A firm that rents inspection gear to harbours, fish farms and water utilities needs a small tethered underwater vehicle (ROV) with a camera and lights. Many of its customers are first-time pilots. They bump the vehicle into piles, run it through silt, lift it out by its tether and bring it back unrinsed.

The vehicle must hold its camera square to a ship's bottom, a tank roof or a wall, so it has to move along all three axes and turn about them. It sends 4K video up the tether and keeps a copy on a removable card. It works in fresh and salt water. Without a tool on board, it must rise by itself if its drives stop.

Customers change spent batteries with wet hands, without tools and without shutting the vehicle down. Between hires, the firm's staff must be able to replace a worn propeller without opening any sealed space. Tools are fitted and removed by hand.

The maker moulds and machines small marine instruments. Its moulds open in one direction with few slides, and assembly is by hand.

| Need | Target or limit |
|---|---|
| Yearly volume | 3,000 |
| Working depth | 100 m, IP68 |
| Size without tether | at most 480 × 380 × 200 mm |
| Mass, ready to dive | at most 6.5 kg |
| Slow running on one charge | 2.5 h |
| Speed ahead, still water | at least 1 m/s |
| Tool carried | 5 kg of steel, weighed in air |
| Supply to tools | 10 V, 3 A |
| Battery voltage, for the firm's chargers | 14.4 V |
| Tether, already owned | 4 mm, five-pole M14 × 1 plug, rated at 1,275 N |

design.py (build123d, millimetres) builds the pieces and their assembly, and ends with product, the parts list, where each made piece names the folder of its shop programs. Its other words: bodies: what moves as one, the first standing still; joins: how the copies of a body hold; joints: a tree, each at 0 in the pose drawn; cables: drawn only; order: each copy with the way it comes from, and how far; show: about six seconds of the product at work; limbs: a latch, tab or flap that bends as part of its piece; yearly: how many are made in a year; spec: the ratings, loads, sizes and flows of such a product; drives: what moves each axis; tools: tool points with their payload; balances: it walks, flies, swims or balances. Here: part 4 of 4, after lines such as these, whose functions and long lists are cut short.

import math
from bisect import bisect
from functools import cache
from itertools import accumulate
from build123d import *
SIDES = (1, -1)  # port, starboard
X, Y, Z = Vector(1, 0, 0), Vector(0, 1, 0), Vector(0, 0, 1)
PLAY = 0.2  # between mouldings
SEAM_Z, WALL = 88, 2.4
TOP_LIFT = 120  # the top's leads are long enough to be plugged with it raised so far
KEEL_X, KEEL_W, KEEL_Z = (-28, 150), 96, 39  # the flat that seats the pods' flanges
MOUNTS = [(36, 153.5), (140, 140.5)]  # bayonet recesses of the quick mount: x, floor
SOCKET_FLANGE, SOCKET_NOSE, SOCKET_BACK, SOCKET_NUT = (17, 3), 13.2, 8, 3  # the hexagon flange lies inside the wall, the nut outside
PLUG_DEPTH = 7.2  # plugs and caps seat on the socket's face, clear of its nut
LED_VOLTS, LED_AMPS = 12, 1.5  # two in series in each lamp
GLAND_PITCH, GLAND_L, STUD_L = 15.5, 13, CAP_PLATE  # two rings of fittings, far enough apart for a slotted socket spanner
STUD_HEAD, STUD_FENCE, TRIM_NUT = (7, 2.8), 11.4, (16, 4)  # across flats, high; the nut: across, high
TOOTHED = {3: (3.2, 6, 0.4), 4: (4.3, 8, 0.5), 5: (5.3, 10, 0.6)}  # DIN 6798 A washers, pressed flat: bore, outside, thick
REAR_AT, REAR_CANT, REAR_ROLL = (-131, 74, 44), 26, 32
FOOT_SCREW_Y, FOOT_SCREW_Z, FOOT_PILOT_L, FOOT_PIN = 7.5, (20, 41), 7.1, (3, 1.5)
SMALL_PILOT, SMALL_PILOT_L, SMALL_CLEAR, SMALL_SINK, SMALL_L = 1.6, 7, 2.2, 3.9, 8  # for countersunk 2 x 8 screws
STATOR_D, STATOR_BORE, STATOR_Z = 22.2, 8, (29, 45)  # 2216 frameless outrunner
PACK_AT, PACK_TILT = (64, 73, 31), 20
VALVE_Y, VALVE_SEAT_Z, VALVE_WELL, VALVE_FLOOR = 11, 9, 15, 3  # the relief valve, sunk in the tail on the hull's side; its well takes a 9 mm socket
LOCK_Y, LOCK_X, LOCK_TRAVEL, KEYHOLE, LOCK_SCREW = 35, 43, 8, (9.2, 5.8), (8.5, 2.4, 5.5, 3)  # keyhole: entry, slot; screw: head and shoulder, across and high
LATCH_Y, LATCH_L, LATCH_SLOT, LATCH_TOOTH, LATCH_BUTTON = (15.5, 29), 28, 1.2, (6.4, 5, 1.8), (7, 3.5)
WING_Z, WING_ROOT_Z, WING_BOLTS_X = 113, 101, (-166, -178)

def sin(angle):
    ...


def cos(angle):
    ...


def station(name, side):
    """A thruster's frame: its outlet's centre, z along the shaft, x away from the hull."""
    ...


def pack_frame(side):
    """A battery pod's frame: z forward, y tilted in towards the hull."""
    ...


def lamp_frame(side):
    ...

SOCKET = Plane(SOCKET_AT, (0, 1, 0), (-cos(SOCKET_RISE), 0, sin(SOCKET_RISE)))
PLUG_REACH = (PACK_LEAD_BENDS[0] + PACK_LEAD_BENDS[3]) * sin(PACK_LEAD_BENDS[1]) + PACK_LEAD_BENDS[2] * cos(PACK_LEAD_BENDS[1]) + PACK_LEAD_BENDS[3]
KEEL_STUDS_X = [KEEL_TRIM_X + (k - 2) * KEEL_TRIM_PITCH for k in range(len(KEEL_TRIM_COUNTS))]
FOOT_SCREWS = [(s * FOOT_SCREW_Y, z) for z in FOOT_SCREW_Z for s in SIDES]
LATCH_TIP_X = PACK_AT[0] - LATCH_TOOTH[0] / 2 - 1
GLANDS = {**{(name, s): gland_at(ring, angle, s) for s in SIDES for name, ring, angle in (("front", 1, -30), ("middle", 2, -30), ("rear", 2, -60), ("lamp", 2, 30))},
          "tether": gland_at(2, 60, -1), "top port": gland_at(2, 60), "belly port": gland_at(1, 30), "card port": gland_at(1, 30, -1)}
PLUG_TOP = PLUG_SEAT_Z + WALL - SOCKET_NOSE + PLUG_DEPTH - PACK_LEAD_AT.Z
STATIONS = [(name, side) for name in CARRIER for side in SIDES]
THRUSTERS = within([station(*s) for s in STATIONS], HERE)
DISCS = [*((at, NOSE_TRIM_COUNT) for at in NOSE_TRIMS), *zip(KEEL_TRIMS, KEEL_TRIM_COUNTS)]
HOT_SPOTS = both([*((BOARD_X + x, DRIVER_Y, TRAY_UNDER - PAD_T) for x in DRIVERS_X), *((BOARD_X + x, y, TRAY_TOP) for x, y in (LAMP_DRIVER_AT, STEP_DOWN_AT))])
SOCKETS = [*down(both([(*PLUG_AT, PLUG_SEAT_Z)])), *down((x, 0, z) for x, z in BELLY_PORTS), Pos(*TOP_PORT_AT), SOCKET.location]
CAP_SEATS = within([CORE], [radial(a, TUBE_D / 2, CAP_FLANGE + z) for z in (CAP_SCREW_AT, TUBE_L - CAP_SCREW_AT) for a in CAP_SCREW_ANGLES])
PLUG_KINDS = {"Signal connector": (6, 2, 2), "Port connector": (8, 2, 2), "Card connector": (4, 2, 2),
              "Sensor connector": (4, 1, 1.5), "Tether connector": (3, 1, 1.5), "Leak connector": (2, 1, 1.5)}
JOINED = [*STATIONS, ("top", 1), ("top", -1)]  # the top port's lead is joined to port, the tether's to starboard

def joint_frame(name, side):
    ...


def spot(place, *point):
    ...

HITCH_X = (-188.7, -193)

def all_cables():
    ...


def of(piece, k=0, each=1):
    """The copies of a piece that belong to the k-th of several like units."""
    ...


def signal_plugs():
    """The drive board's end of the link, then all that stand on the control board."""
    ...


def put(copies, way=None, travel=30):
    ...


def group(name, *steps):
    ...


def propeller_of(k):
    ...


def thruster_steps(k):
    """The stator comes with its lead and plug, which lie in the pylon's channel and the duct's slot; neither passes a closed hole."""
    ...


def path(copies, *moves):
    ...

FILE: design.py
def mount_thruster(k):
    """Its plug goes through the wall first, then the foot's pins enter their holes."""
    name, side = STATIONS[k]
    foot = station(name, side).x_dir
    out = foot if name != "rear" else Vector(0, side * cos(REAR_CANT), -sin(REAR_CANT))
    return [thruster_steps(k), path([f"@thruster {k}"], foot * (FOOT_PIN[1] + PLAY), out * 90), put(of("Foot screw", k, len(FOOT_SCREWS)), -foot, 14)]


def fit_socket(k):
    """A socket of the top panel is pushed out through the wall, with its lead behind it."""
    axis, body = SOCKETS[k].z_axis.direction, of("Socket", k - 1)
    return [put(body, -axis) if k < 5 else path(body, axis * -14, Z * -40), put(of("Socket nut", k), axis, 25)]


def join_leads():
    """The core's leads end in the sockets. Those of the top are plugged while it is held above its place; the front ones are tucked under the core."""
    steps = []
    for k, (name, side) in enumerate(JOINED):
        steps += [group(f"joint {k}", put(of("Lead socket", k)), put(of("Lead plug", k), joint_frame(name, side).z_dir)),
                  put([f"@joint {k}"], (Z + Y * (0.2 * side * (name == "front"))).normalized(), 110)]
    return steps


def pack_steps(k):
    """The lead is plugged into the guard on the bench; cells and tail then go into the tube together."""
    frame, screws = pack_frame(SIDES[k]), of("Pack screw", k, 4)
    seals, links = of("Pack seal", k, 4), of("Cell link", k, 3)
    return group(f"pod {k}", put(of("Pack tube", k)), put(of("Skid", k), -frame.y_dir),
                 group(f"cells {k}", put(of("Rear cradle", k)), put(of("Cell", k, 4), X), put(of("Front cradle", k), X), put(links[:2], X, 40),
                       put([links[2], *of("Cell tab", k, 2)], -X, 65), put(of("Pack guard", k), -X, 60), put(of("Guard screw", k, 2), -X, 60), put(of("Guard connector", k), -X, 60),
                       group(f"tail {k}", put(of("Pack tail", k)), put(seals[2:3], X), put(seals[3:], X), put(of("Relief valve", k), -X), put(of("Valve nut", k), X, 45),
                             put(of("Pack lead", k), -X), put(of("Lead nut", k), X, 45)), put([f"@tail {k}"], -X)),
                 put([f"@cells {k}"], -X, 160), put(screws[2:3], frame.x_dir), put(screws[3:], -frame.x_dir), put(of("Cell cushion", k), X),
                 group(f"nose {k}", put(of("Pack nose", k)), put(seals[:1], -X), put(seals[1:2], -X)),
                 put([f"@nose {k}"], X), put(screws[:1], frame.x_dir), put(screws[1:2], -frame.x_dir))


def lamp_steps(k):
    axis = lamp_frame(SIDES[k]).z_dir
    return group(f"lamp {k}", put(of("Lamp body", k)), put(of("Feedthrough", k), -axis), put(of("Emitter board", k), axis), put(of("Emitter", k, 2), axis),
                 put(of("Emitter board screw", k, 2), axis), put(of("Reflector", k), axis), put(of("Lamp glass", k), axis))


def core_steps():
    """The leads are sealed in the rear cap and plugged into the boards, and the ribbon into the video processor, before the tube goes on. The probe and the compass come with the tube, and are plugged in from its front."""
    seals, power, signal = of("Core seal", 0, 4), of("Power connector", 0, 4), signal_plugs()
    pads, spacers, nuts = of("Thermal pad", 0, len(HOT_SPOTS)), of("Spacer", 0, 12), of("Tray nut", 0, 8)
    screws = [put(of(piece, k), seat.z_axis.direction, 12) for k, seat in enumerate(CAP_SEATS) for piece in ("Cap washer", "Cap screw")]
    return group("core", put(of("Rear cap")), put(seals[:1], X), put(seals[1:2], X),
                 put([*of("Core feedthrough", 0, len(GLANDS)), *of("Pack feedthrough", 0, 2), *of("Depth sensor"), *of("Test plug")], -X),
                 put(of("Tray bracket"), X), put(of("Tray screw", 0, 2), X),
                 group("boards", put(of("Tray")), put(["Shoe pad-1"], Y), put(["Shoe pad-2"], -Y), put([*pads[:6], *spacers[:6]], -Z),
                       group("drive board", put(of("Drive board")), put([*of("Motor connector", 0, 6), *power[:3], signal[0]], -Z)), put(["@drive board"], -Z, 50),
                       put(of("Board screw", 0, 6), -Z), put([*pads[6:], *spacers[6:]], Z),
                       group("control board", put(of("Control board")), put([power[3], *signal[1:], *of("Tether modem"), *of("Video processor")], Z)),
                       put(["@control board"], Z, 50), put(nuts[:6], Z)),
                 put(["@boards"], X), put(of("Tray screw", 1, 2), -Z), put(nuts[6:], Z),
                 group("tube", put(of("Core tube")), *(path(of(piece), way, X * 200) for piece, way in (("Leak probe", Z), ("Desiccant", Z), ("Compass", -Z)))),
                 put(["@tube"], X, 220), *screws[:8],
                 group("camera nose", put(of("Front cap")), put(seals[2:3], -X), put(seals[3:], -X), put(of("Camera"), -X, 80), put(of("Camera screw", 0, 2), -X, 60),
                       put(of("Dome port"), X), put(of("Dome seal"), X), put(of("Window plate"), X), put(of("Plate screw", 0, 4), X)),
                 put(["@camera nose"], X), *screws[8:], put(of("Tail frame"), -X), put(of("Frame washer", 0, 2), -X, 10), put(of("Frame bolt", 0, 2), -X))


def stack_discs(stations, way):
    """The discs of these trim stations, a layer at a time."""
    firsts = [0, *accumulate(count for _, count in DISCS)]
    layers = range(max(DISCS[k][1] for k in stations))
    return [put([f"Trim weight-{firsts[k] + layer + 1}" for k in stations if layer < DISCS[k][1]], way, 60) for layer in layers]


def all_steps():
    posts, studs = of("Post screw", 0, 12), len(KEEL_STUDS_X)
    return [put(of("Lower shell")), put(of("Insert", 0, 4), -Z), put(of("Insert", 2, 2), Z), put(of("Lock screw", 0, 4), -Z), put(of("Trim stud", 0, studs), Z, 60),
            *stack_discs(range(2, len(DISCS)), -Z), put(of("Trim nut", 0, studs), -Z),
            put(of("Belly block"), -Z), put(of("Block screw", 0, 2), Z, 60), *mount_thruster(4), *mount_thruster(5),
            lamp_steps(0), lamp_steps(1), core_steps(), put(["@core", "@lamp 0", "@lamp 1", *of("Socket", 0, 3), *of("Card reader")], Z, 110),  # all on the core's leads
            put(of("Socket nut", 0, 4), -Z), put(of("Card"), -Z), put(of("Port cap", 0, 2), -Z), put(of("Lamp screw", 0, 4), Z, 60),
            put(of("Core strap", 0, 2), Z, 60), put(posts[8:], -Z, 70), *(put(of(piece), -Z) for piece in ("Anode washer", "Anode", "Anode screw")), *join_leads(),
            *stack_discs(range(2), Z), put(of("Trim screw", 0, 2), Z, 60), put(of("Bezel"), X, 70),
            group("top", put(of("Upper shell")), group("panel", put(of("Top panel")), *fit_socket(4), *fit_socket(5), put(["Port cap-3"], Z)),
                  put(["@panel"], Z, 50), put(of("Panel screw", 0, 6), -Z, 60), *(step for k in range(4) for step in mount_thruster(k)), put(of("Float"), -Z, 90),
                  put(of("Float washer", 0, 2), -Z, 60), put(of("Float screw", 0, 2), -Z, 70)),
            put(["@top"], Z, TOP_LIFT), put(posts[:8], -Z, 100), put(of("Tail wing"), -X, 40),
            put(of("Wing sleeve", 0, 2), -Z, 40), put(of("Wing washer", 0, 2), -Z, 40), put(of("Wing bolt", 0, 2), -Z, 50),
            *(step for k in range(2) for step in (pack_steps(k), path([f"@pod {k}"], X * LOCK_TRAVEL, Z * -60))),
            put([*of("Tether plug"), *of("Tether boot")], SOCKET.z_dir), put(of("Tether ferrule"), Z), put(of("Tether tag"), -Y)]


def all_joins():
    """The sleeves are trapped by their flanges, the shaft by its clip; pads, skids, the sachet, the probe and the compass are self-adhesive."""
    joins = []
    for k in range(6):
        pod, bell = of("Motor pod", k)[0], of("Rotor bell", k)[0]
        joins += [*([s, pod, "press"] for s in of("Sleeve bearing", k, 2)), [*of("Stator", k), pod, "glue"], [*of("Shaft", k), bell, "press"], [*of("Rotor", k), bell, "glue"]]
    for k in range(2):
        cells, links, tabs = of("Cell", k, 4), of("Cell link", k, 3), of("Cell tab", k, 2)
        joins += [[*of("Lamp glass", k), *of("Lamp body", k), "glue"], *([e, *of("Emitter board", k), "solder"] for e in of("Emitter", k, 2)),
                  [*of("Guard connector", k), *of("Pack guard", k), "solder"], [*of("Pack tube", k), "Lower shell-1", "snap"],
                  [*of("Skid", k), *of("Pack tube", k), "glue"], *([strip, cells[i], "weld"] for strip, pole in zip([*links, *tabs], STRIP_CELLS) for i in pole)]
    power, signal = of("Power connector", 0, 4), signal_plugs()
    return [*joins, *([stuck, "Tray-1", "glue"] for stuck in (*of("Thermal pad", 0, len(HOT_SPOTS)), *of("Shoe pad", 0, 2))),
            *([*of(stuck), "Core tube-1", "glue"] for stuck in ("Desiccant", "Leak probe", "Compass")), *([i, "Lower shell-1", "press"] for i in of("Insert", 0, 6)),
            *([c, "Drive board-1", "solder"] for c in (*of("Motor connector", 0, 6), *power[:3], signal[0])),
            *([c, "Control board-1", "solder"] for c in (power[3], *signal[1:], "Tether modem-1", "Video processor-1"))]  # the modules plug into soldered sockets


STRIP_CELLS = [(1, 3), (0, 2), (0, 1), (2,), (3,)]  # the cells that each link and tab is welded to: four in series


# ---------------------------------------------------------------- product

GREY, DARK, BLACK, STEEL = "#7f8d95 paint", "#30363b plastic", "#17191c plastic", "stainless steel"
PC_ABS, NYLON, ALLOY = "PC-ABS", "PA6-GF30", "aluminium 6061-T6"


def made(folder, material, finish, **more):
    return {"folder": folder, "material": material, "finish": finish, **more}


def unit(name, material, finish, grams, *threads):
    return {"bought": name, "material": material, "finish": finish, "grams": grams, **({"threads": list(threads)} if threads else {})}


def a4(name, finish=STEEL):
    return {"bought": name, "material": "stainless steel 316", "finish": finish}


def sunk_screw(d, pitch):
    return unit(f"countersunk thread-forming screw {d} x {SMALL_L}, A4", "stainless steel 316", STEEL, round(0.05 * d * d, 1), thread(True, d, -pitch, -d / 2, -SMALL_L))


def board_plug(poles, rows, pitch):
    return unit(f"keyed wire-to-board connector with plug, {rows} x {poles // rows} poles at {pitch} mm, {3 if rows > 1 else 1} A", "PA6", "white plastic", round(0.13 * poles, 1))


def bonding_washer(d):
    return unit(f"serrated lock washer DIN 6798 A {TOOTHED[d][0]}, A4", "stainless steel 316", STEEL, round(0.002 * d ** 3, 2))


def thread(male, d, pitch, z0, z1):
    return {"male": male, "d": d, "pitch": pitch, "from": [0, 0, z0], "to": [0, 0, z1]}


def latch_limb(side):
    """A thumb lifts the tongue until its tooth is out of the pod's flange."""
    (y0, y1), root = sorted(side * y for y in LATCH_Y), PACK_AT[0] + LATCH_L
    return {"name": f"{'port' if side > 0 else 'starboard'} latch", "of": "Lower shell-1", "at": [root, (y0 + y1) / 2, KEEL_Z + WALL / 2], "axis": [0, 1, 0], "range": [0, 5.5],
            "box": [[LATCH_TIP_X - PLAY, y0 - PLAY, KEEL_Z - LATCH_BUTTON[1] - PLAY], [root, y1 + PLAY, KEEL_Z + WALL + PLAY]]}


IN_LINE = "in-line underwater connector, 3 to 5 poles, 10 A, with lock sleeve, moulded on 4 mm leads"
AXES = [f"{name} {'port' if side > 0 else 'starboard'}" for name, side in STATIONS]
KV, RATED_AMPS, PEAK_AMPS = 320, 5.4, 8  # 0.026 N m a peak ampere; in water 3,500 rpm and 20 N at the rated current, 3,900 rpm and 25 N on full packs
LIFTERS = [(axis, side) for axis, (name, side) in zip(AXES, STATIONS) if name != "middle"]
PUSHERS = [(axis, side) for axis, (name, side) in zip(AXES, STATIONS) if name == "middle"]

product = {
    "name": "Tethered inspection ROV with six vectored thrusters",
    "yearly": 3000,
    "balances": True,  # it swims: 5.64 kg in 5.70 litres in fresh water, 5.78 kg with the keel's discs in sea water; 0.6 and 0.8 N light, 0.2 N less at 100 m; buoyancy 6 mm over the centre of mass
    "pieces": {
        "Lower shell": made("lower_shell", PC_ABS, "#465158 paint"),
        "Upper shell": made("upper_shell", PC_ABS, GREY),
        "Top panel": made("top_panel", PC_ABS, DARK),
        "Bezel": made("bezel", PC_ABS, BLACK),
        "Tail wing": made("tail_wing", "aluminium A356", "#24282c paint"),
        "Tail frame": made("tail_frame", ALLOY, "#3a3d40 aluminium"),
        "Trim weight": made("trim_weight", "stainless steel 316", STEEL),
        "Belly block": made("belly_block", NYLON, BLACK),
        "Float": made("float", "foam", "#e3d9a8 plastic"),  # rigid closed-cell polyurethane of FOAM_DENSITY
        "Duct": made("duct", NYLON, "#5f6c74 paint"),
        "Motor pod": made("motor_pod", NYLON, BLACK),
        "Pod cap": made("pod_cap", NYLON, BLACK),
        "Outlet cone": made("outlet_cone", NYLON, BLACK),
        "Right propeller": made("right_propeller", NYLON, BLACK),
        "Left propeller": made("left_propeller", NYLON, BLACK),
        "Rotor bell": made("rotor_bell", ALLOY, "aluminium"),
        "Shaft": made("shaft", "stainless steel 316", STEEL),
        "Core tube": made("core_tube", ALLOY, "#3a3d40 aluminium"),
        "Rear cap": made("rear_cap", ALLOY, "#3a3d40 aluminium"),
        "Front cap": made("front_cap", ALLOY, "#3a3d40 aluminium"),
        "Window plate": made("window_plate", "aluminium 5052-H32", "#3c444b aluminium"),
        "Tray": made("tray", "aluminium 6063-T6", "aluminium"),
        "Tray bracket": made("tray_bracket", "aluminium 5052-H32", "aluminium"),
        "Drive board": made("drive_board", "FR4", "green plastic"),
        "Control board": made("control_board", "FR4", "green plastic"),
        "Emitter board": made("emitter_board", "FR4", "white plastic"),
        "Thermal pad": made("thermal_pad", "silicone", "#8fb4d8 rubber"),
        "Core strap": made("core_strap", NYLON, BLACK),
        "Lamp body": made("lamp_body", "aluminium A380", "black paint"),
        "Reflector": made("reflector", PC_ABS, "chrome"),
        "Pack tube": made("pack_tube", ALLOY, "#1b1d20 aluminium"),
        "Pack nose": made("pack_nose", NYLON, BLACK),
        "Pack tail": made("pack_tail", NYLON, BLACK),
        "Front cradle": made("front_cradle", "PC-ABS V0", BLACK),
        "Rear cradle": made("rear_cradle", "PC-ABS V0", BLACK),
        "Cell cushion": made("cell_cushion", "foam", "#2a2e32 rubber"),  # EPDM sponge
        "Skid": made("skid", "rubber EPDM", "#2a2e32 rubber"),
        "Stator": unit(f"frameless brushless motor 2216, {KV} kV, 14.4 V {PEAK_AMPS} A, epoxy-potted for running in water", "copper", "copper", 36),
        "Rotor": unit(f"frameless brushless motor 2216, {KV} kV, 14.4 V {PEAK_AMPS} A, epoxy-potted for running in water", "stainless steel 430", STEEL, 29),
        "Sleeve bearing": unit("flanged polymer sleeve bearing 4 x 5.5 x 4", "acetal (POM)", "#d8d2b8 plastic", 0.1),
        "Thrust washer": a4("ISO7089 M4"),
        "Shaft clip": a4("DIN6799 3.2"),
        "Post screw": a4("TAPPING 2.9x13"),
        "Float screw": a4("TAPPING 2.9x13"),
        "Float washer": unit("large washer 3.2 x 12 x 0.8, A4", "stainless steel 316", STEEL, 0.7),
        "Panel screw": a4("TAPPING 2.9x9.5"),
        "Block screw": a4("TAPPING 2.9x9.5"),
        "Foot screw": a4("TAPPING 2.9x9.5"),
        "Lamp screw": a4("TAPPING 2.9x9.5"),
        "Pack screw": sunk_screw(2.5, 1.1),
        "Pod cap screw": a4("TAPPING 2.2x9.5"),
        "Guard screw": a4("TAPPING 2.2x6.5"),
        "Duct screw": sunk_screw(2, 0.9),
        "Cone screw": a4("TAPPING 2.2x9.5"),
        "Wing sleeve": unit("spacer 4.3 x 6 x 2.5, A4", "stainless steel 316", STEEL, 0.3),  # the bolts clamp metal only
        "Wing washer": a4("ISO7089 M4"),
        "Wing bolt": a4("ISO4762 M4x25"),
        "Frame bolt": a4("ISO4762 M5x25"),
        "Frame washer": bonding_washer(5),
        "Cap washer": bonding_washer(3),
        "Anode washer": bonding_washer(4),
        "Anode": unit("zinc button anode 20 x 6", "zinc", "zinc steel", 13),
        "Anode screw": a4("ISO4762 M4x14"),
        "Propeller screw": a4("ISO7380 M2.5x8"),  # machine screws come with a locking patch
        "Cap screw": a4("ISO7380 M3x8"),
        "Tray screw": a4("ISO7380 M3x8"),
        "Plate screw": a4("ISO10642 M3x8", "blackened steel"),
        "Camera screw": a4("ISO7045 M2x6"),
        "Emitter board screw": a4("ISO7045 M2x4"),
        "Board screw": a4("ISO7380 M3x16"),
        "Tray nut": a4("ISO4032 M3"),
        "Desiccant": unit("silica gel sachet 5 g in polyester fleece, self-adhesive", "PET", "white plastic", 5.5),
        "Leak probe": unit("water-sensing tape 160 x 10, two conductors, self-adhesive, on a lead", "PET", "white plastic", 2),
        "Compass": unit("potted three-axis compass module, I2C, 3.3 V, self-adhesive, on a lead", "PA6", BLACK, 2),
        "Spacer": unit("nylon spacer 3.2 x 5.5 x 3", "PA6", "white plastic", 0.1),
        "Shoe pad": unit("film-faced thermal gap pad 150 x 18 x 1, 2 W/m K, self-adhesive", "silicone", "#8fb4d8 rubber", 6),
        "Trim screw": a4("ISO4762 M4x8"),
        "Trim stud": a4("ISO4017 M4x16"),
        "Trim nut": unit("flat knurled nut DIN 467 M4, A4", "stainless steel 316", STEEL, 5.7, thread(False, 4, 0.7, 0, TRIM_NUT[1])),
        "Insert": {"bought": "INSERT M4x6"},
        "Lock screw": unit("shoulder screw DIN 923 M4 x 3, A4", "stainless steel 316", STEEL, 2.1, thread(True, 4, 0.7, 0, -6)),  # it stays in the keel
        "Core seal": {"bought": "ORING 80x2", "material": "rubber NBR"},
        "Dome seal": {"bought": "ORING 26x1.5", "material": "rubber NBR"},
        "Pack seal": unit("O-ring 50 x 2 NBR", "rubber NBR", "black rubber", 0.7),
        "Feedthrough": unit("cable penetrator M8 x 1 with O-ring and compression seal, for 4 mm cable", ALLOY, "#b02a22 aluminium", 3, thread(True, 8, 1, 0, -GLAND_L)),
        "Core feedthrough": unit("cable penetrator M8 x 1, long, with O-ring and compression seal, for 4 mm cable", ALLOY, "#b02a22 aluminium", 3.2, thread(True, 8, 1, 0, -STUD_L)),
        "Pack feedthrough": unit("cable penetrator M10 x 1 with O-ring and compression seal, for 5 mm cable", ALLOY, "#b02a22 aluminium", 4.8, thread(True, 10, 1, 0, -STUD_L)),
        "Relief valve": unit("pressure relief valve M8 x 1 with O-ring, opens at 0.5 bar, with vacuum test port", ALLOY, "#1b1d20 aluminium", 3, thread(True, 8, 1, 0, -VALVE_FLOOR - 4)),
        "Valve nut": unit("slotted ring nut M8 x 1", "stainless steel 316", STEEL, 1.5, thread(False, 8, 1, 0, 3)),

        "Depth sensor": unit("pressure and temperature sensor 30 bar, 3.3 V, anodised M8 x 1 body with O-ring", ALLOY, "#b02a22 aluminium", 4, thread(True, 8, 1, 0, -STUD_L)),
        "Test plug": unit("anodised vacuum test plug M8 x 1 with O-ring", ALLOY, "#1b1d20 aluminium", 3.5, thread(True, 8, 1, 0, -STUD_L)),
        "Dome port": unit("optical glass dome port 21 mm", "glass", "clear", 6),
        "Camera": unit("4K camera module, 1/1.8 inch, 176 degree f/2.5 lens, 3.3 V 1 W", ALLOY, "#0d1014 plastic", 28),
        "Motor connector": unit("MR30PW 3-pole keyed right-angle board connector with plug, 15 A", "PA6", "#e8c020 plastic", 3),
        "Power connector": unit("XT30PW 2-pole keyed right-angle board connector with plug, 30 A peak", "PA6", "#e8c020 plastic", 3),
        **{kind: board_plug(*size) for kind, size in PLUG_KINDS.items()},
        "Tether modem": unit("two-wire power-line modem module, 3.3 V 1.5 W", "FR4", "#1f4f8f plastic", 14),
        "Video processor": unit("4K video processor module with heat sink, 5 V 3 W", "FR4", "#202326 aluminium", 32),
        "Emitter": unit(f"white power LED 7 x 7, {LED_VOLTS} V, run at {LED_AMPS} A of its 2.4, 5500 K, with isolated thermal pad", "glass", "#ffc933 plastic", 0.3),
        "Lamp glass": unit("toughened glass window 47.6 x 30.6 x 3", "glass", "clear", 9.5),
        "Cell": unit("lithium-ion cell 21700, 3.6 V 4.8 Ah 25 A", "steel DC01", "#2f7f5f plastic", 69),
        "Cell link": unit("pre-cut nickel strip 29.6 x 7 x 0.3", "nickel silver", "nickel", 0.55),
        "Cell tab": unit("pre-cut nickel strip 9 x 7 x 0.3", "nickel silver", "nickel", 0.17),
        "Pack guard": unit("4S lithium protection board 25 A with balancer, fuse, thermistor and enable input", "FR4", "green plastic", 9),
        "Guard connector": unit("keyed board connector with plug, 2 poles of 30 A and a signal pin", "PA6", "#e8c020 plastic", 3),
        "Pack lead": unit("moulded 5-pole underwater plug lead 25 A with lock ring and sealed M10 x 1 stud", "TPU", "black rubber", 42,
                          {"male": True, "d": 10, "pitch": 1, "from": [0, 0, 0], "to": [9, 0, 0]},
                          {"male": False, "d": 14, "pitch": 1, "from": [-PLUG_REACH, 0, PLUG_TOP], "to": [-PLUG_REACH, 0, PLUG_TOP - PLUG_DEPTH]}),
        "Lead nut": unit("slotted ring nut M10 x 1", "stainless steel 316", STEEL, 2, thread(False, 10, 1, 0, 3)),
        "Socket": unit("keyed 5-pole underwater bulkhead socket M14 x 1 with flat, 17 hexagon flange, rear mounted, on a moulded lead", "stainless steel 316", STEEL, 18, thread(True, 14, 1, 0, SOCKET_NOSE)),
        "Card reader": unit("potted panel microSD card reader M14 x 1 with flat, 17 hexagon flange, USB 5 V 0.5 W, on a moulded lead", "stainless steel 316", STEEL, 15, thread(True, 14, 1, 0, SOCKET_NOSE)),
        "Card": unit("microSD card 128 GB", "ABS", BLACK, 0.25),
        "Socket nut": unit("panel nut M14 x 1, 18 across flats", "stainless steel 316", STEEL, 3, thread(False, 14, 1, 0, SOCKET_NUT)),
        "Port cap": unit("sealing cap M14 x 1 with a face seal", "stainless steel 316", STEEL, 6, thread(False, 14, 1, 0, PLUG_DEPTH)),
        "Tether plug": unit("underwater tether plug M14 x 1 with boot", "stainless steel 316", STEEL, 18, thread(False, 14, 1, 0, PLUG_DEPTH)),
        "Tether boot": unit("underwater tether plug M14 x 1 with boot", "PVC", BLACK, 5),
        "Lead plug": unit(IN_LINE, "PA6", BLACK, 4.5),
        "Lead socket": unit(IN_LINE, "PA6", BLACK, 8),
        "Tether ferrule": unit("crimped double ferrule for 4 mm cable", ALLOY, "aluminium", 1.6),
        "Tether tag": unit("flag label for 4 mm cable, blank, self-adhesive", "PET", "white plastic", 0.2),
    },
    "bodies": {"hull": ["Lower shell-1"],
               **{f"{axis} rotor": [*propeller_of(k), *of("Propeller screw", k, 2), *of("Shaft clip", k, 2), *(c for piece in ("Rotor", "Rotor bell", "Shaft", "Thrust washer") for c in of(piece, k))]
                  for k, axis in enumerate(AXES)}},
    "joins": all_joins(),
    "joints": [{"name": axis, "type": "hinge", "on": "hull", "moves": f"{axis} rotor", "at": list(spot(THRUSTERS[k], 0, 0, STATOR_Z[1])), "axis": list(station(*STATIONS[k]).z_dir)}
               for k, axis in enumerate(AXES)],
    "limbs": [latch_limb(side) for side in SIDES],
    "drives": [{"joint": axis, "by": [*of("Stator", k), *of("Rotor", k)], "rated": 0.14, "peak": 0.2, "speed": 3900 * 6} for k, axis in enumerate(AXES)],
    "tools": [{"on": "Top panel-1", "at": [MOUNTS[0][0], 0, MOUNTS[0][1]], "payload_kg": 5}],  # on the quick mount; the thrusters lift 46 to 58 N level, 71 N tilted
    # Rails. 14.4 V: two packs of 69 Wh and 25 A, each through its guard (fuse, thermistor), lead, socket and an ideal diode on the drive board.
    #   Of a pack's five poles two are plus, two minus, and the fifth, which the socket links to minus, wakes the guard.
    #   Six sensorless drivers on the drive board, 8 A peak each: one three-core lead to each stator. No brakes or encoders.
    # 14.4 V, 12 A: the feed from the drive board to the control board.
    #   Two boost drivers, 24 V 1.5 A each, dimmed by current, each behind a switch and ahead of a 2 A fuse: one lead to each emitter board and its thermistor.
    #   10 V, 3 A converter, fused: top and belly ports. 5 V, 2 A converter: video processor, the camera on its ribbon, and the card reader.
    #   3.3 V, 2 A converter: controller, motion sensor, compass, leak probe, depth sensor and tether modem, whose two wires go to the tail socket.
    # Off: all converters sleep until the reel's voltage on the tether wakes them; the controller holds them on until it has closed the card.
    # Stop: there is no button. The packs hold the output-disable pins of all six drivers high until the controller raises its run line. It drops that on loss of the tether's
    #   signal or on water at the leak probe; a reset or a loose board link drops it too.
    #   A driver's fault stops that driver alone, so that the other five bring the vehicle home.
    # All leads are sealed in the rear cap before the core is closed and tested. Thrusters and top sockets are plugged on at the in-line connectors, in the wet.
    # Bonding: anode, tail frame, rear cap, tube, front cap and wing are one conductor, under 1 ohm, through masked lands, serrated washers and bare threads.
    #   These joints are made up with conductive zinc paste, and sealed over. The other wet screws in aluminium are set in insulating paste.
    "cables": all_cables(),
    "order": all_steps(),
    "show": [{"light": True, "seconds": 0.5},
             {"move": {axis: -1080 * side for axis, side in LIFTERS}, "seconds": 1.5, "steady": True},  # dive
             {"move": {axis: -1080 * side for axis, side in PUSHERS}, "seconds": 1.5, "steady": True},  # ahead
             {"move": {axis: -1080 * side + 720 for axis, side in PUSHERS}, "seconds": 1.2, "steady": True},  # turn to port
             {"move": {axis: -1080 * side + 720 for axis, side in LIFTERS}, "seconds": 1.2, "steady": True}],  # roll
    "spec": {"size": [430, 345, 176], "grams": 5100, "volts": 14.4, "ip": 68, "run_hours": 2.5,
             "loads": [{"on": "Tail wing-1", "newtons": 1275, "way": [-1, 0, 0], "at": [HITCH_X[0], 0, WING_Z]}]},  # the tether's rating, 130 kgf
}
